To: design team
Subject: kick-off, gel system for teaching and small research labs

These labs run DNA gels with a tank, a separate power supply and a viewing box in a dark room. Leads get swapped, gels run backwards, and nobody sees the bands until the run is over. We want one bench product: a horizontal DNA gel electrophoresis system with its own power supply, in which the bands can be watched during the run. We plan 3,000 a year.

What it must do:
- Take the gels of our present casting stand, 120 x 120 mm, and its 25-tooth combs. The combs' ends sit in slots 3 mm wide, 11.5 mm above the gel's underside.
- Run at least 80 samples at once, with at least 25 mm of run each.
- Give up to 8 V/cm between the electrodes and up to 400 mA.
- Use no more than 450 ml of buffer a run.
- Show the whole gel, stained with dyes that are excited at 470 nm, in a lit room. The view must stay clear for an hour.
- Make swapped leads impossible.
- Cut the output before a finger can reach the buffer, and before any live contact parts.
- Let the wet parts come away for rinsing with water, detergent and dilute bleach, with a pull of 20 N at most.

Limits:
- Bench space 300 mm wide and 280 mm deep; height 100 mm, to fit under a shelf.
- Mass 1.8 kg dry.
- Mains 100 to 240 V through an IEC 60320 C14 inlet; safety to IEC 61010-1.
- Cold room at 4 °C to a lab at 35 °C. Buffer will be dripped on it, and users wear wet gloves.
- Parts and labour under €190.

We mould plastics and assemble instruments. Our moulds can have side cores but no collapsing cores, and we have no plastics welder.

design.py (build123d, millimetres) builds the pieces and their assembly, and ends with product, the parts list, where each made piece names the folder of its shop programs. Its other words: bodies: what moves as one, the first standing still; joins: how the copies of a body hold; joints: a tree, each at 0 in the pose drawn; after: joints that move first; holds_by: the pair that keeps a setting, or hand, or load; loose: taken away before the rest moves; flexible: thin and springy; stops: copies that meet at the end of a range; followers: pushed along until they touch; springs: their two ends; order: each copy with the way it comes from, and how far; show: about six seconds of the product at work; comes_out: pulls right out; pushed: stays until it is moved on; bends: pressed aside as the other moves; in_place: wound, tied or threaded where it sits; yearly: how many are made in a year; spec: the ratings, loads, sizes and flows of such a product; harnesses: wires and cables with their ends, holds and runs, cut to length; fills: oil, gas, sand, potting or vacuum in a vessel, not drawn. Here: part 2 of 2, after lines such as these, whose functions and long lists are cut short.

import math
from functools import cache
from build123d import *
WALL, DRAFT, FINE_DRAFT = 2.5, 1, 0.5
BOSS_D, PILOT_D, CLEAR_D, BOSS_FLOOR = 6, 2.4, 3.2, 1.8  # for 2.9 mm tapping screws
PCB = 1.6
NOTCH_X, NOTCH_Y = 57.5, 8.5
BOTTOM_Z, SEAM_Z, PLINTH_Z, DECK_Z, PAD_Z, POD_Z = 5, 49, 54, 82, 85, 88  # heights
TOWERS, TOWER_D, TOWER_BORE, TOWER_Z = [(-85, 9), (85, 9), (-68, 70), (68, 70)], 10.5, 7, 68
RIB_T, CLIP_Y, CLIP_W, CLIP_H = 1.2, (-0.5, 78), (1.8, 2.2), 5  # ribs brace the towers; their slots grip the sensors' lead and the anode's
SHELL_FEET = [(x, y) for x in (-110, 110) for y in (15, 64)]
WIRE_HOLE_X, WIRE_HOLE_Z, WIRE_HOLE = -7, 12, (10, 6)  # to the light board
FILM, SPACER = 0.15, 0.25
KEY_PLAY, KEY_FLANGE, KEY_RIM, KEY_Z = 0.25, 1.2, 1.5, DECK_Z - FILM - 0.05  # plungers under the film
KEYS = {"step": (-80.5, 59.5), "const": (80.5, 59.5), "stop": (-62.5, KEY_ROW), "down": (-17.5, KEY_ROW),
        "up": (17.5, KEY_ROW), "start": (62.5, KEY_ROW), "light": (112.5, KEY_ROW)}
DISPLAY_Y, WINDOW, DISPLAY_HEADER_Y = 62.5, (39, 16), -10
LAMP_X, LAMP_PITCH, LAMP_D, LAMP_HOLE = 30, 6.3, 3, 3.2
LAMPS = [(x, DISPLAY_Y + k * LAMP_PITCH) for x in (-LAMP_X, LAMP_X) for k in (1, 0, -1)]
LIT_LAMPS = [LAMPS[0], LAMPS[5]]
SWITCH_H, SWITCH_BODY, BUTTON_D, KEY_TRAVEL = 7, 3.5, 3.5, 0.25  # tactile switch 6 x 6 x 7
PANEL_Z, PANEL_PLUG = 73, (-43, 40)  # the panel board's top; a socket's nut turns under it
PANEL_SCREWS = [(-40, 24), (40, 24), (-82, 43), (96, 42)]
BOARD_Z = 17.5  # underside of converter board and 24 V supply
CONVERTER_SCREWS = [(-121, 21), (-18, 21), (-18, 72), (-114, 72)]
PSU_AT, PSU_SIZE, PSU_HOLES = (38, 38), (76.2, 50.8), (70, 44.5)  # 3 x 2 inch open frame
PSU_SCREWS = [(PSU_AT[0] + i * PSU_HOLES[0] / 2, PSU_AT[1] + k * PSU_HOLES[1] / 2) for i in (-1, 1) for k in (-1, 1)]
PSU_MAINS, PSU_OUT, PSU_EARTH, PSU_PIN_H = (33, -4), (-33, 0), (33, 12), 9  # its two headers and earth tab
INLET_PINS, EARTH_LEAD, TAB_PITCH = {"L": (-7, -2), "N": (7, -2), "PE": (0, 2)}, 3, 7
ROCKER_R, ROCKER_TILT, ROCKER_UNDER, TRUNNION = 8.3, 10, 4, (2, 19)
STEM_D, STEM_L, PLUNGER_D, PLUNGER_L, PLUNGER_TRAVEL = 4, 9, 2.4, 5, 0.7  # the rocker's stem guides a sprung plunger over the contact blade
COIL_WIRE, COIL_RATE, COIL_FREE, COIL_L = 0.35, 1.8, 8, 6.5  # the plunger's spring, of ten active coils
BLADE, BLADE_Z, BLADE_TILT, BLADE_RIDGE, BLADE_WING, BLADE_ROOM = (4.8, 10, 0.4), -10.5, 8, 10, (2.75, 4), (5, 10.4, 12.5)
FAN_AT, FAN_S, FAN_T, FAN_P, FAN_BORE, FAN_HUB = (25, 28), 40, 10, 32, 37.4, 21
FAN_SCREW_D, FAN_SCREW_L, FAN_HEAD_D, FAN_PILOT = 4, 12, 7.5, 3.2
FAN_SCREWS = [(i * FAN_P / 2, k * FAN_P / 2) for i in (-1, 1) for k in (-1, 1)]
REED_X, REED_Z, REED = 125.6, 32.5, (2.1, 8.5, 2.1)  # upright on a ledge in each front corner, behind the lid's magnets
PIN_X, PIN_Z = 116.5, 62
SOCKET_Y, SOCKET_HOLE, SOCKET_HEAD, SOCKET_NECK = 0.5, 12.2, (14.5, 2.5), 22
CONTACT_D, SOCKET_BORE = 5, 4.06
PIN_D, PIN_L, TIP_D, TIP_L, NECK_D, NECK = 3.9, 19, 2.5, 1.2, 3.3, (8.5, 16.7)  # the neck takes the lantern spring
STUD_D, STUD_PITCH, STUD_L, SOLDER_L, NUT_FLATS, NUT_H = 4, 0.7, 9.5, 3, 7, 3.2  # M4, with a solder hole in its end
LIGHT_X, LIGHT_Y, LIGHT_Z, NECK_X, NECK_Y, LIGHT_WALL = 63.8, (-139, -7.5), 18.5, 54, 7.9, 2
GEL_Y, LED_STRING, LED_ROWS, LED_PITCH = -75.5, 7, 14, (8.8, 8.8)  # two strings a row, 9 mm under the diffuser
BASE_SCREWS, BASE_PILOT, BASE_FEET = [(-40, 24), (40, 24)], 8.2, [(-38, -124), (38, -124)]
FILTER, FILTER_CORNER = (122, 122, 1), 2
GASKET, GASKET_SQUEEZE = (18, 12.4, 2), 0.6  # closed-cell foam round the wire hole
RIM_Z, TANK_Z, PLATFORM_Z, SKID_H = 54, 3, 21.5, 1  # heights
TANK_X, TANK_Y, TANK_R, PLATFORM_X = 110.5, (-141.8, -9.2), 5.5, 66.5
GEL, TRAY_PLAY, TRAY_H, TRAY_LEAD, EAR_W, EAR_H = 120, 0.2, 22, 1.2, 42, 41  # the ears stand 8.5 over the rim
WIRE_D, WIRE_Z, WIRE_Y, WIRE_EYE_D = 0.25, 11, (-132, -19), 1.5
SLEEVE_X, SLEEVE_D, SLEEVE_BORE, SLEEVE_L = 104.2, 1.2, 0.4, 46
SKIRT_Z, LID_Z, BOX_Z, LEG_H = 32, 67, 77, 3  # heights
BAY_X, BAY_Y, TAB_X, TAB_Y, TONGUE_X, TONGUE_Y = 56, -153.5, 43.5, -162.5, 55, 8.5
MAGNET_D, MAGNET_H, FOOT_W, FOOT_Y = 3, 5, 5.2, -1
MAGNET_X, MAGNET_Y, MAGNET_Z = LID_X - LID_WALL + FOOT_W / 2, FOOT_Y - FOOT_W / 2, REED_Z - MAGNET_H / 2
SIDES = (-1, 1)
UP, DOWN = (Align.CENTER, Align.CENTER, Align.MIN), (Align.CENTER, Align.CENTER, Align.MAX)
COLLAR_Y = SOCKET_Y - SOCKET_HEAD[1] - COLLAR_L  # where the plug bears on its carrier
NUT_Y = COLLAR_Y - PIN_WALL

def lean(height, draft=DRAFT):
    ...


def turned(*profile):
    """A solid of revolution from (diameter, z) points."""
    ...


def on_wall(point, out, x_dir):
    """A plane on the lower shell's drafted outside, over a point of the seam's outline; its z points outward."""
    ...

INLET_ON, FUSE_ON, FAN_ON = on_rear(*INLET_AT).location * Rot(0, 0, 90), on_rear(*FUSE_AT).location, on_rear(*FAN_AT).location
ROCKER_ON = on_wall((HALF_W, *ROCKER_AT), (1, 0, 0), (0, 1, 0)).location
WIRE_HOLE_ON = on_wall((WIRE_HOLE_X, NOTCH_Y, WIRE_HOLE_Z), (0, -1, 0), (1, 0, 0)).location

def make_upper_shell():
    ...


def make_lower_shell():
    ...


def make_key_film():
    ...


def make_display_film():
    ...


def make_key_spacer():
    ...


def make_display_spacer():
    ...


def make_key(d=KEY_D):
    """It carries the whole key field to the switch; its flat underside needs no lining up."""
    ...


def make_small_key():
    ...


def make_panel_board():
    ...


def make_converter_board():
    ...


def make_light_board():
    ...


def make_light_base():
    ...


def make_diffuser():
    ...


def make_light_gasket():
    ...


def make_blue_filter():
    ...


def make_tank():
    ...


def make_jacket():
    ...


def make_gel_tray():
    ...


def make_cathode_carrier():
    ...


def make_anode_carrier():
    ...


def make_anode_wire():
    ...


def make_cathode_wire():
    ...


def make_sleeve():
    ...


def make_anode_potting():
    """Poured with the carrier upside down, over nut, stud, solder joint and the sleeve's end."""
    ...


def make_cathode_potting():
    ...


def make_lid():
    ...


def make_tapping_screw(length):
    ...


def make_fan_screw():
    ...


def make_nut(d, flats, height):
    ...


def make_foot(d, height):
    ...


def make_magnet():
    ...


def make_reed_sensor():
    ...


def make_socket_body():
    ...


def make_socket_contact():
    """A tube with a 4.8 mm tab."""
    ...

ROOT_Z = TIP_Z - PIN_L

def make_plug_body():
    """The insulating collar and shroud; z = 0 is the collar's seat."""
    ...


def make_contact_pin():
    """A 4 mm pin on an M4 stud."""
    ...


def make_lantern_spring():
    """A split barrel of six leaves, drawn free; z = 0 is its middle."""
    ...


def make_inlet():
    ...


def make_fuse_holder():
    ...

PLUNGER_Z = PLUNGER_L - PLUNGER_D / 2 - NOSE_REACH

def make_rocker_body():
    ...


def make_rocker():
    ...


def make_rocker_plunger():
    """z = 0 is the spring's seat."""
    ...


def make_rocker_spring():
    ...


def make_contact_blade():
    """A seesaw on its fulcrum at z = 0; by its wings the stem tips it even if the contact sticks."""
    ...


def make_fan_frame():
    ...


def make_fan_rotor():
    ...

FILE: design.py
def make_power_supply():
    with BuildPart() as unit:
        with BuildSketch():
            Rectangle(*PSU_SIZE)
            with GridLocations(*PSU_HOLES, 2, 2):
                Circle(CLEAR_D / 2, mode=Mode.SUBTRACT)
        extrude(amount=PCB)
        for x, y, size in ((-4, 0, (26, 28, 24)), (-4, 19, (44, 4, 19)), (-4, -19, (44, 4, 19)), (23, 9, (8, 14, 14)),  # transformer, sinks, filter
                           (*PSU_MAINS, (8.5, 12, PSU_PIN_H)), (*PSU_OUT, (8.5, 8, PSU_PIN_H)), (*PSU_EARTH, (0.8, 4.8, PSU_PIN_H))):
            with Locations((x, y, PCB)):
                Box(*size, align=UP)
        with Locations((18, -8, PCB), (-23, -9, PCB), (-23, 9, PCB)):
            Cylinder(5, 20, align=UP)
    return unit.part


def make_switch_body():
    with BuildPart() as body:
        Box(6, 6, SWITCH_BODY, align=UP)
        with GridLocations(7.4, 4.5, 2, 2):
            Box(1.6, 0.7, 0.3, align=UP)
        with Locations((0, 0, SWITCH_BODY - 0.8 - KEY_TRAVEL)):
            Cylinder(BUTTON_D / 2 + 0.1, 2, align=UP, mode=Mode.SUBTRACT)
    return body.part


def make_switch_button():
    return turned((0, SWITCH_BODY - 0.8), (BUTTON_D, SWITCH_BODY - 0.8), (BUTTON_D, SWITCH_H), (0, SWITCH_H))


def make_lamp():
    """A 3 mm LED on its spacer."""
    top = POD_Z - FILM - 0.15 - PANEL_Z
    with BuildPart() as lamp:
        add(turned((0, 0), (4, 0), (4, top - 4.2), (LAMP_D, top - 4.2), (LAMP_D, top), (0, top)))
        fillet(lamp.edges().group_by(Axis.Z)[-1], 1.2)
    return lamp.part


GLASS_H = POD_Z - WALL - 0.2 - PANEL_Z


def make_display():
    with BuildPart() as display:
        with Locations((0, 0, GLASS_H)):
            Box(45, 24, 5, align=DOWN)
        with Locations((0, DISPLAY_HEADER_Y, 0)):
            Box(15.2, 2.5, GLASS_H - 1, align=UP)  # pin header
        with Locations((-19, 9, 0), (19, 9, 0)):
            Cylinder(1.5, GLASS_H - 1, align=UP)
    return display.part


def make_display_segments():
    bars = {"a": (0, 5.6, 0), "b": (2.9, 2.8, 90), "c": (2.9, -2.8, 90), "d": (0, -5.6, 0), "e": (-2.9, -2.8, 90), "f": (-2.9, 2.8, 90), "g": (0, 0, 0)}
    with BuildPart() as segments:
        with BuildSketch(Plane.XY.offset(GLASS_H)):
            for at, lit in zip((-14, -5, 5, 14), ("abcdef", "abcdef", "bcfg", "acdfg")):
                for x, y, turn in (bars[s] for s in lit):
                    with Locations((at + x, y)):
                        SlotOverall(4.8, 0.9, rotation=turn)
            with GridLocations(0, 4.4, 1, 2):
                Circle(0.5)
        extrude(amount=0.1)
    return segments.part


def facing_front(x, y, z):
    return Plane((x, y, z), (1, 0, 0), (0, -1, 0)).location


SOCKETS_ON = [facing_front(s * PIN_X, SOCKET_Y, PIN_Z) for s in SIDES]
PINS_ON = [Pos(s * PIN_X, COLLAR_Y, PIN_Z) * Rot(-90, 0, 0) for s in SIDES]
PIN_NUTS_ON = [facing_front(s * PIN_X, NUT_Y, PIN_Z) * Rot(0, 0, 30) for s in SIDES]
REEDS_ON = [on_wall((s * REED_X, WALL, REED_Z), (0, -1, 0), (1, 0, 0)).location for s in SIDES]
PLUNGER_ON = ROCKER_ON * Rot(ROCKER_TILT, 0, 0) * Pos(0, 0, PLUNGER_Z)
BLADE_ON = ROCKER_ON * Pos(0, 0, BLADE_Z) * Rot(-BLADE_TILT, 0, 0)
FAN_INSIDE = FAN_ON * Pos(0, 0, -WALL - FAN_T)

if __name__ == "__main__":
    screw, case_screw = make_tapping_screw(8), make_tapping_screw(9.5)
    key, switch, button, lamp = make_key(), make_switch_body(), make_switch_button(), make_lamp()
    socket, contact, ring_nut, pin = make_socket_body(), make_socket_contact(), make_nut(12, 14, 3), make_contact_pin()
    from_below = Rot(180, 0, 0)
    assembly = Compound(children=[
        make_lower_shell(),  # Lower shell-1
        make_upper_shell(),  # Upper shell-1
        *[Pos(*at, TOWER_Z - WALL) * from_below * case_screw for at in TOWERS],  # Case screw
        *[Pos(*at, BOTTOM_Z) * make_foot(16, 5) for at in SHELL_FEET],  # Foot
        Pos(0, 0, DECK_Z - FILM - SPACER) * make_key_spacer(),  # Key spacer-1
        Pos(0, 0, POD_Z - FILM - SPACER) * make_display_spacer(),  # Display spacer-1
        Pos(0, 0, DECK_Z - FILM) * make_key_film(),  # Key film-1
        Pos(0, 0, POD_Z - FILM) * make_display_film(),  # Display film-1
        Pos(0, 0, PANEL_Z - PCB) * make_panel_board(),  # Panel board-1
        *[Pos(*at, PANEL_Z - PCB) * from_below * screw for at in PANEL_SCREWS],  # Panel screw
        *[Pos(*at, PANEL_Z) * switch for at in KEYS.values()],  # Key switch
        *[Pos(*at, PANEL_Z) * button for at in KEYS.values()],  # Switch button
        *[Pos(*at, PANEL_Z + SWITCH_H) * key for name, at in KEYS.items() if name != "light"],  # Key
        Pos(*KEYS["light"], PANEL_Z + SWITCH_H) * make_small_key(),  # Small key-1
        *[Pos(*at, PANEL_Z) * lamp for at in LIT_LAMPS],  # Lit lamp
        *[Pos(*at, PANEL_Z) * lamp for at in LAMPS if at not in LIT_LAMPS],  # Lamp
        Pos(0, DISPLAY_Y, PANEL_Z) * make_display(),  # Display-1
        Pos(0, DISPLAY_Y, PANEL_Z) * make_display_segments(),  # Display segments-1
        *[on * socket for on in SOCKETS_ON],  # Socket
        *[on * contact for on in SOCKETS_ON],  # Socket contact
        *[facing_front(s * PIN_X, WALL + lean(PIN_Z + 7 - SEAM_Z) + 3, PIN_Z) * ring_nut for s in SIDES],  # Socket nut
        Pos(0, 0, BOARD_Z) * make_converter_board(),  # Converter board-1
        Pos(*PSU_AT, BOARD_Z) * make_power_supply(),  # Power supply-1
        *[Pos(*at, BOARD_Z + PCB) * screw for at in CONVERTER_SCREWS + PSU_SCREWS],  # Board screw
        INLET_ON * make_inlet(),  # Mains inlet-1
        FUSE_ON * make_fuse_holder(),  # Fuse holder-1
        FUSE_ON * Pos(0, 0, -WALL - 3) * Rot(0, 0, 30) * ring_nut,  # Fuse holder nut-1
        ROCKER_ON * make_rocker_body(),  # Mains switch-1
        ROCKER_ON * make_rocker(),  # Rocker-1
        PLUNGER_ON * make_rocker_spring(),  # Rocker spring-1
        PLUNGER_ON * make_rocker_plunger(),  # Rocker plunger-1
        BLADE_ON * make_contact_blade(),  # Contact blade-1
        FAN_INSIDE * make_fan_frame(),  # Fan frame-1
        FAN_INSIDE * make_fan_rotor(),  # Fan rotor-1
        *[FAN_ON * Pos(*at) * make_fan_screw() for at in FAN_SCREWS],  # Fan screw
        *[on * make_reed_sensor() for on in REEDS_ON],  # Reed sensor
        make_light_base(),  # Light base-1
        *[Pos(*at, BOTTOM_Z - LIGHT_WALL) * from_below * case_screw for at in BASE_SCREWS],  # Base screw
        *[Pos(*at, BOTTOM_Z - LIGHT_WALL) * make_foot(10, 3) for at in BASE_FEET],  # Small foot
        Pos(0, 0, BOTTOM_Z) * make_light_board(),  # Light board-1
        make_diffuser(),  # Diffuser-1
        Pos(0, GEL_Y, LIGHT_Z - LIGHT_WALL - FILTER[2]) * make_blue_filter(),  # Blue filter-1
        WIRE_HOLE_ON * Pos(0, 0, -GASKET_SQUEEZE) * make_light_gasket(),  # Light gasket-1
        make_jacket(),  # Jacket-1
        make_tank(),  # Tank-1
        make_cathode_carrier(),  # Cathode carrier-1
        make_anode_carrier(),  # Anode carrier-1
        make_cathode_wire(),  # Cathode wire-1
        make_anode_wire(),  # Anode wire-1
        *[Pos(s * SLEEVE_X, WIRE_Y[1], WIRE_Z + 1) * make_sleeve() for s in SIDES],  # Sleeve
        *[on * make_plug_body() for on in PINS_ON],  # Plug
        *[on * pin for on in PINS_ON],  # Contact pin
        *[on * Pos(0, 0, ROOT_Z + sum(NECK) / 2) * make_lantern_spring() for on in PINS_ON],  # Contact spring
        *[on * make_nut(STUD_D, NUT_FLATS, NUT_H) for on in PIN_NUTS_ON],  # Pin nut
        make_cathode_potting(),  # Cathode potting-1
        make_anode_potting(),  # Anode potting-1
        Pos(0, GEL_Y, PLATFORM_Z) * make_gel_tray(),  # Gel tray-1
        make_lid(),  # Lid-1
        *[Pos(s * MAGNET_X, MAGNET_Y, MAGNET_Z) * make_magnet() for s in SIDES],  # Magnet
    ])


def copies(name, count, first=1):
    return [f"{name}-{k}" for k in range(first, first + count)]


def made(name, material, finish, **more):
    return {name: {"folder": name.lower().replace(" ", "_"), "material": material, "finish": finish, **more}}


def bought(name, what, material, finish, grams, **more):
    return {name: {"bought": what, "material": material, "finish": finish, "grams": grams, **more}}


def at(place, *point):
    return tuple((place * Pos(*point)).position)


def way(place, *direction):
    return tuple((place * Pos(*direction)).position - place.position)


def put(names, source, travel):
    return {"put": [names] if isinstance(names, str) else names, "from": source, "travel": travel}


def ring_thread(male, z0, z1):
    return [{"male": male, "d": 12, "pitch": 1, "from": [0, 0, z0], "to": [0, 0, z1]}]


def spade(copy, place, *point, size=4.8):
    return {"on": copy, "by": f"spade {size}", "at": at(place, *point), "out": way(place, 0, 0, -1)}


def on_supply(by, place):
    return {"on": "Power supply-1", "by": by, "at": at(Pos(*PSU_AT, BOARD_Z), *place, PCB + PSU_PIN_H), "out": ABOVE, "row": (0, 1, 0)}


def on_converter(ref):
    return {"board": "Converter board-1", "ref": ref}


def leads(copy, place, point, out):
    return {"on": copy, "by": "lead", "at": at(place, *point), "out": way(place, *out), "row": way(place, out[1], out[0], 0), "pitch": 1.2}


def clips(*names, rear):
    return {name: {"by": "Lower shell-1", "at": (x, CLIP_Y[rear], SEAM_Z - CLIP_H + 1.4), "along": ALONG_X} for name, (x, _) in zip(names, TOWERS[2 * rear:])}


def harness(name, ends, runs, wires, after="Board screw-8", **more):
    return {"name": name, "after": after, "ends": ends, "runs": runs, "wires": wires, **more}


def act(name, joint, grip, place, curve, by, hold):
    return {"act": name, "joint": joint, "from": curve[0][0], "to": curve[-1][0], "grip": grip, "at": place, "hold": hold, "by": by, "curve": curve, "source": "worked"}


ABOVE, BELOW, FRONT = (0, 0, 1), (0, 0, -1), (0, -1, 0)
REAR, INSIDE = way(FAN_ON, 0, 0, 1), way(FAN_ON, 0, 0, -1)
CAPS = copies("Key", 6) + ["Small key-1"]
SWITCHES, BUTTONS = copies("Key switch", 7), copies("Switch button", 7)
ALL_LAMPS = copies("Lit lamp", 2) + copies("Lamp", 4)
ELECTRODES = [(1, "Cathode"), (2, "Anode")]
TACT, SAFETY_SOCKET = "tactile switch 6 x 6 x 7, surface mount, 3.2 N", "4 mm safety socket for panels, M12, 1000 V"
SAFETY_PLUG = "4 mm safety plug for panels, rigid shroud, gold-plated lantern contact, M4 stud with solder hole, 1000 V"
ROCKER = f"mains rocker switch, round 23 mm, snap-in, 6 A 250 V, its compression spring {COIL_RATE} N/mm, free length {COIL_FREE} mm"
FAN = "axial fan 40 x 40 x 10, 24 V 1.2 W, 11 m3/h"
LCD, FUSE = "segment LCD module 4 digits, 45 x 24, serial driver and white backlight, 5 V", "panel fuse holder, hole 12.2 mm, with fuse 5 x 20 T2A 250 V"
INLET = {pole: spade("Mains inlet-1", INLET_ON, *pin, -22, size=6.3) for pole, pin in INLET_PINS.items()}
FUSE_TABS = [spade("Fuse holder-1", FUSE_ON, 0, s * TAB_PITCH / 2, -29) for s in SIDES]
SWITCH_TABS = [spade("Mains switch-1", ROCKER_ON, 0, s * TAB_PITCH / 2, -20) for s in SIDES]
LINK = ["+5V", "GND", "VSET", "STOP", "VSENSE", "ISENSE", "LIGHT", "LID"]  # from converter to panel
LINK_COLOURS = ["red", "black", "yellow", "green", "blue", "white", "orange", "grey"]
ALONG_X = (1, 0, 0)
CONTACTS = [[f"Contact spring-{k}", f"Socket contact-{k}"] for k, _ in ELECTRODES]
TOGGLE = ["Rocker plunger-1", "Contact blade-1"]
LID_TAB, TRAY_EAR = (0, TAB_Y + 3, SKIRT_Z), (-EAR_W / 6, GEL_Y - GEL / 2 - TRAY_PLAY - WALL / 2, PLATFORM_Z + EAR_H - 4)

HARNESSES = [
    harness("Live lead", {"inlet": INLET["L"], "fuse": FUSE_TABS[0]}, [["inlet", 50, (95, 28, 18), "fuse"]], [["L", "inlet.1", "fuse.1", "0.75 mm2 brown", 0.6]]),
    harness("Fused lead", {"fuse": FUSE_TABS[1], "switch": SWITCH_TABS[0]}, [["fuse", 38, "switch"]], [["L_FUSED", "fuse.1", "switch.1", "0.75 mm2 brown", 0.6]]),
    harness("Supply mains", {"inlet": INLET["N"], "switch": SWITCH_TABS[1], "supply": on_supply("JST VH 3", PSU_MAINS)},
            [["supply", 19, "fork", 27, "switch"], ["fork", 35, "inlet"]],
            [["L_SWITCHED", "switch.1", "supply.1", "0.75 mm2 brown", 0.6], ["N", "inlet.1", "supply.3", "0.75 mm2 blue", 0.6]],
            holds={"fork": {"at": (82, 31, 47), "along": ALONG_X}}),
    harness("Earth lead", {"inlet": INLET["PE"], "supply": on_supply("spade 4.8", PSU_EARTH)}, [["inlet", 84, (115, 36, 36), (110, 40, 49), (85, 48, 51), "supply"]],
            [["PE", "inlet.1", "supply.1", "0.75 mm2 green-yellow"]]),
    harness("24 V lead", {"supply": on_supply("JST VH 2", PSU_OUT), "board": on_converter("J1")}, [["supply", 45, "board"]],
            [["GND", "supply.1", "board.1", "AWG18 black", 5], ["+24V_IN", "supply.2", "board.2", "AWG18 red", 5]]),
    harness("Fan lead", {"fan": leads("Fan frame-1", FAN_INSIDE, (FAN_S / 2, 10, 1), ALONG_X), "board": on_converter("J4")}, [["fan", 45, "board"]],
            [["+24V", "board.1", "fan.1", "AWG26 red", 0.05], ["GND", "board.2", "fan.2", "AWG26 black", 0.05]]),
    harness("Lid sensors", {"board": on_converter("J6"), **{end: leads(f"Reed sensor-{k + 1}", REEDS_ON[k], (0, REED[1] / 2, -REED[2] / 2), (0, 1, 0))
                                                            for k, end in enumerate(("left", "right"))}},
            [["board", 22, "fork", 55, (-64, 13, 45), (-72, 1, 45), "left clip", 50, (-110, 0, 47), "left"],
             {"via": ["fork", 39, "near", 60, "far"], "cover": "sleeve"}, ["far", 45, (64, 13, 45), (72, 1, 45), "right clip", 50, (110, 0, 47), "right"]],
            [["+24V", "board.1", "left.1", "AWG26 white", 0.03], ["SERIES", "left.2", "right.1", "AWG26 white", 0.03], ["REED", "right.2", "board.3", "AWG26 white", 0.03]],
            holds={"fork": {"at": (-42, 14, 44), "along": ALONG_X}, **clips("left clip", "right clip", rear=False),
                   **{name: {"by": "tape", "on": "Lower shell-1", "at": (x, 13, 45), "along": ALONG_X} for name, x in (("near", -5), ("far", 52))}}),
    harness("Light lead", {"board": on_converter("J5"), "light": {"board": "Light board-1", "ref": "J1", "after": "Light board-1"}},
            [["board", 70, (-12, 31, 36), (WIRE_HOLE_X, 26, 18), (WIRE_HOLE_X, NOTCH_Y, WIRE_HOLE_Z), "light"]],
            [["+24V", "board.1", "light.1", "AWG26 red", 0.16], ["LED_RETURN", "board.2", "light.2", "AWG26 black", 0.16]], "@light"),
    harness("Panel link", {"board": on_converter("J2"), "panel": {"board": "Panel board-1", "ref": "J1"}}, [["board", 95, (-20, 28, 40), (-20, 45, 45), "panel"]],
            [[net, f"board.{k}", f"panel.{k}", f"AWG26 {colour}", 0.07 if k < 3 else 0.001] for k, (net, colour) in enumerate(zip(LINK, LINK_COLOURS), 1)]),
    harness("Output", {"board": on_converter("J3"),
                       **{pole.lower(): spade(f"Socket contact-{k}", SOCKETS_ON[k - 1], 0, CONTACT_D / 2, -SOCKET_NECK - 6) for k, pole in ELECTRODES}},
            [["board", 12, "fork", 85, (-95, 58, 62), (-112, 66, 62), "cathode"], ["fork", 46, "left", 145, (25, 76, 52), "right", 100, (110, 72, 58), "anode"]],
            [["OUT_PLUS", "board.1", "anode.1", "AWG22 600 V red", 0.5], ["OUT_MINUS", "board.3", "cathode.1", "AWG22 600 V black", 0.5]],
            holds={"fork": {"at": (-103, 70, 47.5), "along": ABOVE}, **clips("left", "right", rear=True)}),
]

product = {
    "name": "Horizontal gel electrophoresis system with power supply and blue light",
    "yearly": 3000,
    "pieces": {
        **made("Lower shell", "PC-ABS V0", "#4c4c4e plastic"),
        **made("Upper shell", "PC-ABS V0", "#4c4c4e plastic"),
        **made("Key spacer", "polyester film", "#7b7b7d plastic"),
        **made("Display spacer", "polyester film", "#7b7b7d plastic"),
        **made("Key film", "polyester film", "clear"),
        **made("Display film", "polyester film", "clear"),
        **made("Key", "ABS", "white plastic"),
        **made("Small key", "ABS", "white plastic"),
        **made("Panel board", "FR4", "green"),
        **made("Converter board", "FR4", "green"),
        **made("Light board", "FR4", "white"),
        **made("Light base", "PC-ABS V0", "#d8d8d8 plastic"),
        **made("Diffuser", "PC", "opal white plastic"),
        **made("Blue filter", "acrylic", "#2050e0 clear plastic"),
        **made("Light gasket", "foam", "black foam"),
        **made("Jacket", "PC-ABS", "#2f74d0 plastic"),
        **made("Tank", "PC", "clear"),
        **made("Gel tray", "PC", "clear"),
        **made("Cathode carrier", "PC", "#9a9ca4 plastic"),
        **made("Anode carrier", "PC", "#9a9ca4 plastic"),
        **made("Sleeve", "PTFE", "white plastic"),
        **made("Cathode potting", "cast epoxy", "grey plastic"),
        **made("Anode potting", "cast epoxy", "grey plastic"),
        **made("Lid", "PC", "#d8a800 clear plastic"),
        **{f"{pole} wire": {"bought": "platinum wire 0.25 mm, 99.99%", "material": "platinum", "finish": "silver", "flexible": True} for _, pole in ELECTRODES},
        **bought("Plug", SAFETY_PLUG, "pa6", "black plastic", 1.4),
        **bought("Contact pin", SAFETY_PLUG, "brass", "gold", 3.2, threads=[{"male": True, "d": STUD_D, "pitch": STUD_PITCH, "from": [0, 0, -STUD_L], "to": [0, 0, 0]}]),
        **bought("Contact spring", SAFETY_PLUG, "beryllium copper", "gold", 0.1, flexible=True),
        **bought("Key switch", TACT, "pa6", "black plastic", 0.25),
        **bought("Switch button", TACT, "pom", "grey plastic", 0.05),
        # Lit and dark lamps are one part
        **bought("Lit lamp", "LED 3 mm green, diffused, on a spacer", "epoxy", "#35d860 plastic", 0.3),
        **bought("Lamp", "LED 3 mm green, diffused, on a spacer", "epoxy", "white plastic", 0.3),
        **bought("Display", LCD, "glass", "white plastic", 12),
        **bought("Display segments", LCD, "glass", "#8f86c8 plastic", 0.02),
        **bought("Socket", SAFETY_SOCKET, "pa6", "black plastic", 2.3, threads=ring_thread(True, -SOCKET_NECK, 0)),
        **bought("Socket contact", SAFETY_SOCKET, "brass", "gold", 1.4),
        **bought("Socket nut", SAFETY_SOCKET, "brass", "nickel", 1.5, threads=ring_thread(False, 0, 3)),
        **bought("Power supply", "open frame power supply 100-240 V to 24 V, 6.3 A, 150 W, 3 x 2 inch, with mains filter, overload and thermal cut-out", "FR4", "#2d5a3a plastic", 150),
        **bought("Mains inlet", "IEC appliance inlet C14, 10 A, snap-in, 2.5 mm panel", "pa6", "black plastic", 10),
        **bought("Fuse holder", FUSE, "pa6", "black plastic", 5, threads=ring_thread(True, -12, 0)),
        **bought("Fuse holder nut", FUSE, "pa6", "black plastic", 0.4, threads=ring_thread(False, 0, 3)),
        **bought("Mains switch", ROCKER, "pa6", "black plastic", 3.7),
        **bought("Rocker", ROCKER, "pc", "black plastic", 1.6),
        **bought("Rocker spring", ROCKER, "spring steel", "steel", 0.06),
        **bought("Rocker plunger", ROCKER, "pa6", "white plastic", 0.02),
        **bought("Contact blade", ROCKER, "brass", "silver", 0.3),
        **bought("Fan frame", FAN, "pbt", "black plastic", 10),
        **bought("Fan rotor", FAN, "pbt", "dark grey plastic", 7),
        **bought("Fan screw", "countersunk screw for plastics 4 x 12", "steel", "blackened steel", 1.2,
                 threads=[{"male": True, "d": FAN_SCREW_D, "pitch": -1.3, "from": [0, 0, -FAN_SCREW_L], "to": [0, 0, -WALL]}]),
        **bought("Reed sensor", "reed sensor 8.5 x 2.1 x 2.1, 7 mm contact, normally open, 0.5 A, closes at 3 mT and opens at 2 mT, with leads", "epoxy", "black plastic", 0.15),
        **{name: {"bought": size} for name, size in {
            "Case screw": "TAPPING 2.9x9.5", "Panel screw": "TAPPING 2.9x8", "Board screw": "TAPPING 2.9x8", "Base screw": "TAPPING 2.9x9.5",
            "Foot": "FOOT 16x5", "Small foot": "FOOT 10x3"}.items()},
        "Pin nut": {"bought": "ISO4032 M4", "material": "stainless steel 316", "finish": "stainless steel"},
        "Magnet": {"bought": f"MAGNET {MAGNET_D}x{MAGNET_H}", "finish": "black"},
    },
    "bodies": {
        "supply": ["Lower shell-1", "Upper shell-1"],
        "tank": ["Jacket-1", "Tank-1", *[f"{pole} {part}-1" for _, pole in ELECTRODES for part in ("carrier", "wire", "potting")],
                 *[f"{part}-{k}" for k, _ in ELECTRODES for part in ("Sleeve", "Plug", "Contact pin", "Contact spring", "Pin nut")]],
        "lid": ["Lid-1", *copies("Magnet", 2)],
        "tray": ["Gel tray-1"],
        "rocker": ["Rocker-1", "Rocker spring-1"],
        "plunger": ["Rocker plunger-1"],
        "blade": ["Contact blade-1"],
        "rotor": ["Fan rotor-1"],
        # A plunger only rests on its button, shut in under the film; the switch returns and stops both
        **{f"{name} key": [cap, button] for name, cap, button in zip(KEYS, CAPS, BUTTONS)},
    },
    "joins": [
        *[[f"{panel} spacer-1", c, "glue"] for panel in ("Key", "Display") for c in ("Upper shell-1", f"{panel} film-1")],
        *[[c, "Diffuser-1", "glue"] for c in ("Blue filter-1", "Light base-1", "Light gasket-1")], ["Light board-1", "Light base-1", "glue"],
        ["Mains inlet-1", "Lower shell-1", "snap"], ["Mains switch-1", "Lower shell-1", "snap"],
        *[[c, "Lower shell-1", "glue"] for c in copies("Foot", 4) + copies("Reed sensor", 2)],
        *[[c, "Light base-1", "glue"] for c in copies("Small foot", 2)],
        *[[c, "Panel board-1", "solder"] for c in SWITCHES + ALL_LAMPS + ["Display-1"]],
        *[[f"{pole} carrier-1", "Jacket-1", "snap"] for _, pole in ELECTRODES],
        *[[f"{pole} wire-1", f"Contact pin-{k}", "solder"] for k, pole in ELECTRODES],
        *[[f"{pole} potting-1", f"{pole} carrier-1", "glue"] for _, pole in ELECTRODES],
        *[[c, "Lid-1", "glue"] for c in copies("Magnet", 2)],
    ],
    "joints": [
        {"name": "dock", "type": "slide", "on": "supply", "moves": "tank", "at": [0, 0, PIN_Z], "axis": FRONT, "range": [0, 140], "comes_out": True,
         "holds_by": CONTACTS[1]},  # both contacts hold alike
        # The lid also tilts on its tongue; the output is cut at 7 degrees or 4.5 mm of lift, while the skirt still overlaps the rim
        {"name": "lid", "type": "slide", "on": "tank", "moves": "lid", "at": [0, GEL_Y, LID_Z], "axis": ABOVE, "range": [0, 70], "loose": True},
        {"name": "tray", "type": "slide", "on": "tank", "moves": "tray", "at": [0, GEL_Y, PLATFORM_Z], "axis": ABOVE, "range": [0, 35], "loose": True,
         "after": {"lid": 70}},
        # 0 is on, 20 is off
        {"name": "mains", "type": "hinge", "on": "supply", "moves": "rocker", "at": at(ROCKER_ON, 0, 0, 0), "axis": way(ROCKER_ON, -1, 0, 0), "range": [0, 2 * ROCKER_TILT],
         "holds_by": TOGGLE},
        {"name": "blade", "type": "hinge", "on": "supply", "moves": "blade", "at": at(BLADE_ON, 0, 0, 0), "axis": way(BLADE_ON, 1, 0, 0), "range": [0, 2 * BLADE_TILT]},
        {"name": "plunger", "type": "slide", "on": "rocker", "moves": "plunger", "at": at(PLUNGER_ON, 0, 0, 0), "axis": way(PLUNGER_ON, 0, 0, 1), "range": [0, PLUNGER_TRAVEL]},
        {"name": "fan", "type": "hinge", "on": "supply", "moves": "rotor", "at": at(FAN_INSIDE, 0, 0, 0), "axis": REAR},
        *[{"name": name, "type": "slide", "on": "supply", "moves": f"{name} key", "at": [*place, DECK_Z], "axis": BELOW, "range": [0, KEY_TRAVEL]}
          for name, place in KEYS.items()],
    ],
    "stops": [
        {"joint": "dock", "at": 0, "between": ["Plug-2", "Socket-2"]},
        {"joint": "lid", "at": 0, "between": ["Lid-1", "Jacket-1"]},
        {"joint": "tray", "at": 0, "between": ["Gel tray-1", "Tank-1"]},
        *[{"joint": "mains", "at": end, "between": ["Rocker-1", "Mains switch-1"]} for end in (0, 2 * ROCKER_TILT)],
        *[{"joint": "blade", "at": end, "between": ["Contact blade-1", "Mains switch-1"]} for end in (0, 2 * BLADE_TILT)],
        *[{"joint": name, "at": KEY_TRAVEL, "between": pair} for name, pair in zip(KEYS, zip(BUTTONS, SWITCHES))],
    ],
    "followers": [{"joint": "blade", "between": ["Contact blade-1", "Rocker-1"], "pushed": True}, {"joint": "plunger", "between": TOGGLE, "toward": -1}],
    "springs": [{"copy": "Rocker spring-1", "from": ["plunger", at(PLUNGER_ON, 0, 0, 0)], "to": ["rocker", at(PLUNGER_ON, 0, 0, COIL_L)]}],
    "bends": CONTACTS,
    "harnesses": HARNESSES,
    "fills": [{"in": "Tank-1", "of": "water", "litres": 0.45}],
    "spec": {
        "size": [267, 248, 88], "grams": 1480, "volts": 230, "watts": 130,  # dry; any mains from 100 to 240 V
        "mates": [["Contact pin-1", "4 mm plug"], ["Socket contact-1", "4 mm socket"]],
        "wetted": ["Tank-1", "Gel tray-1", "Lid-1", *copies("Sleeve", 2), *[f"{pole} {part}-1" for _, pole in ELECTRODES for part in ("carrier", "wire")]],
        "meets": ["water", "bleach"], "range_c": [4, 60],  # TAE or TBE buffer, and bleach only dilute and brief
        "acts": [
            # Twelve leaves, each pressed in 0.12 mm with 4.7 N, at a friction of 0.2; the bench adds 2 N.
            act("undock the tank", "dock", "Jacket-1", (TANK_X + 2, GEL_Y, SKIRT_Z / 2), [[0, 15], [1, 13], [4.5, 13], [7.5, 2], [140, 2]], CONTACTS, "Upper shell-1"),
            act("lift the lid", "lid", "Lid-1", LID_TAB, [[0, 2.1], [70, 2.1]], [], "Jacket-1"),
            act("lower the tray", "tray", "Gel tray-1", TRAY_EAR, [[35, -0.65], [0, -0.65]], [], "Jacket-1"),  # a gel adds 0.7 N
            act("dock the tank", "dock", "Jacket-1", (0, TANK_Y[0] - 2, SKIRT_Z / 2), [[140, 2], [7.5, 2], [5.5, 16], [4.5, 13], [0, 13]], CONTACTS, "Upper shell-1"),
            act("close the lid", "lid", "Lid-1", LID_TAB, [[70, -2.1], [0, -2.1]], [], "Jacket-1"),
            act("switch on", "mains", "Rocker-1", at(ROCKER_ON, 0, -6.4, 1.8), [[20, 2.9], [13, 2.9], [10, 0.8], [7, -1], [0, -1.3]], ["Rocker spring-1", TOGGLE], "Lower shell-1"),
            *[act("key press", name, cap, (*KEYS[name], KEY_Z), [[0, 0.6], [0.15, 3.5], [0.22, 2.2], [KEY_TRAVEL, 4.5]],
                  ["the bought switch's snap dome", "the film over the key"], "Lower shell-1")
              for name, cap in zip(KEYS, CAPS) if name in ("start", "light")],
            act("lift the tray", "tray", "Gel tray-1", TRAY_EAR, [[0, 0.65], [35, 0.65]], [], "Jacket-1"),
        ],
    },
    "order": [
        put("Lower shell-1", ABOVE, 0),
        put("Mains inlet-1", REAR, 30), put("Fuse holder-1", REAR, 35), put("Fuse holder nut-1", INSIDE, 30),
        put(["Mains switch-1", "Rocker-1", "Rocker spring-1", *TOGGLE], way(ROCKER_ON, 0, 0, 1), 30),
        {"put": ["Fan frame-1", "Fan rotor-1"], "path": [way(FAN_ON, 0, 0, -3), (0, 0, 50)]},
        put(copies("Fan screw", 4), REAR, 20),
        put(copies("Reed sensor", 2), ABOVE, 35),
        put(["Converter board-1", "Power supply-1"], ABOVE, 60), put(copies("Board screw", 8), ABOVE, 50),
        {"group": "light", "steps": [
            put("Light base-1", ABOVE, 0), put("Light board-1", ABOVE, 20),
            {"group": "diffuser", "steps": [put("Diffuser-1", ABOVE, 0), put("Blue filter-1", BELOW, 15)]},
            put("@diffuser", ABOVE, 20), put("Light gasket-1", (0, 1, 0), 30)]},
        put("@light", FRONT, 45), put(copies("Base screw", 2), BELOW, 10),
        {"group": "top", "steps": [
            # The switches are reflowed with the board's other parts
            {"group": "panel", "steps": [
                put("Panel board-1", ABOVE, 0), put(SWITCHES + BUTTONS, ABOVE, 10), put(ALL_LAMPS, ABOVE, 10),
                put(["Display-1", "Display segments-1"], ABOVE, 10)]},
            put("Upper shell-1", ABOVE, 0), put(["Key spacer-1", "Display spacer-1"], ABOVE, 10), put(["Key film-1", "Display film-1"], ABOVE, 10),
            put(CAPS, BELOW, 10), put("@panel", BELOW, 40), put(copies("Panel screw", 4), BELOW, 30),
            put(copies("Socket", 2) + copies("Socket contact", 2), FRONT, 35), {"put": copies("Socket nut", 2), "path": [(0, 30, 0), (0, 0, -25)]}]},
        put("@top", ABOVE, 45), put(copies("Case screw", 4), BELOW, 75), put(copies("Foot", 4) + copies("Small foot", 2), BELOW, 10),
        {"group": "tank", "steps": [
            put("Jacket-1", ABOVE, 0), put("Tank-1", ABOVE, 60),
            *[step for k, pole in ELECTRODES for step in (
                {"group": pole, "steps": [
                    put(f"{pole} carrier-1", ABOVE, 0), put(f"Pin nut-{k}", BELOW, 15),
                    put([f"Plug-{k}", f"Contact pin-{k}", f"Contact spring-{k}"], (0, 1, 0), 12),  # the plug is screwed in
                    put(f"Sleeve-{k}", BELOW, 50), {"put": [f"{pole} wire-1"], "in_place": "threaded"}, {"put": [f"{pole} potting-1"], "in_place": "poured"}]},
                put(f"@{pole}", ABOVE, 60))]]},
        put("@tank", FRONT, 150), put("Gel tray-1", ABOVE, 60),
        {"group": "lid", "steps": [put("Lid-1", ABOVE, 0), put(copies("Magnet", 2), BELOW, 10)]}, put("@lid", ABOVE, 60),
    ],
    "show": [
        {"move": {"mains": 20}, "seconds": 0.2}, {"move": {"dock": 25}, "seconds": 0.6}, {"move": {"lid": 70}, "seconds": 0.8}, {"move": {"tray": 35}, "seconds": 0.5},
        {"move": {"tray": 0}, "seconds": 0.5}, {"move": {"lid": 0}, "seconds": 0.8}, {"move": {"dock": 0}, "seconds": 0.7},
        {"move": {"mains": 0}, "seconds": 0.2}, {"move": {"start": KEY_TRAVEL}, "seconds": 0.2}, {"move": {"start": 0, "light": KEY_TRAVEL}, "seconds": 0.2},
        {"light": True, "move": {"light": 0, "fan": 1440}, "seconds": 1.8, "steady": True},
    ],
}
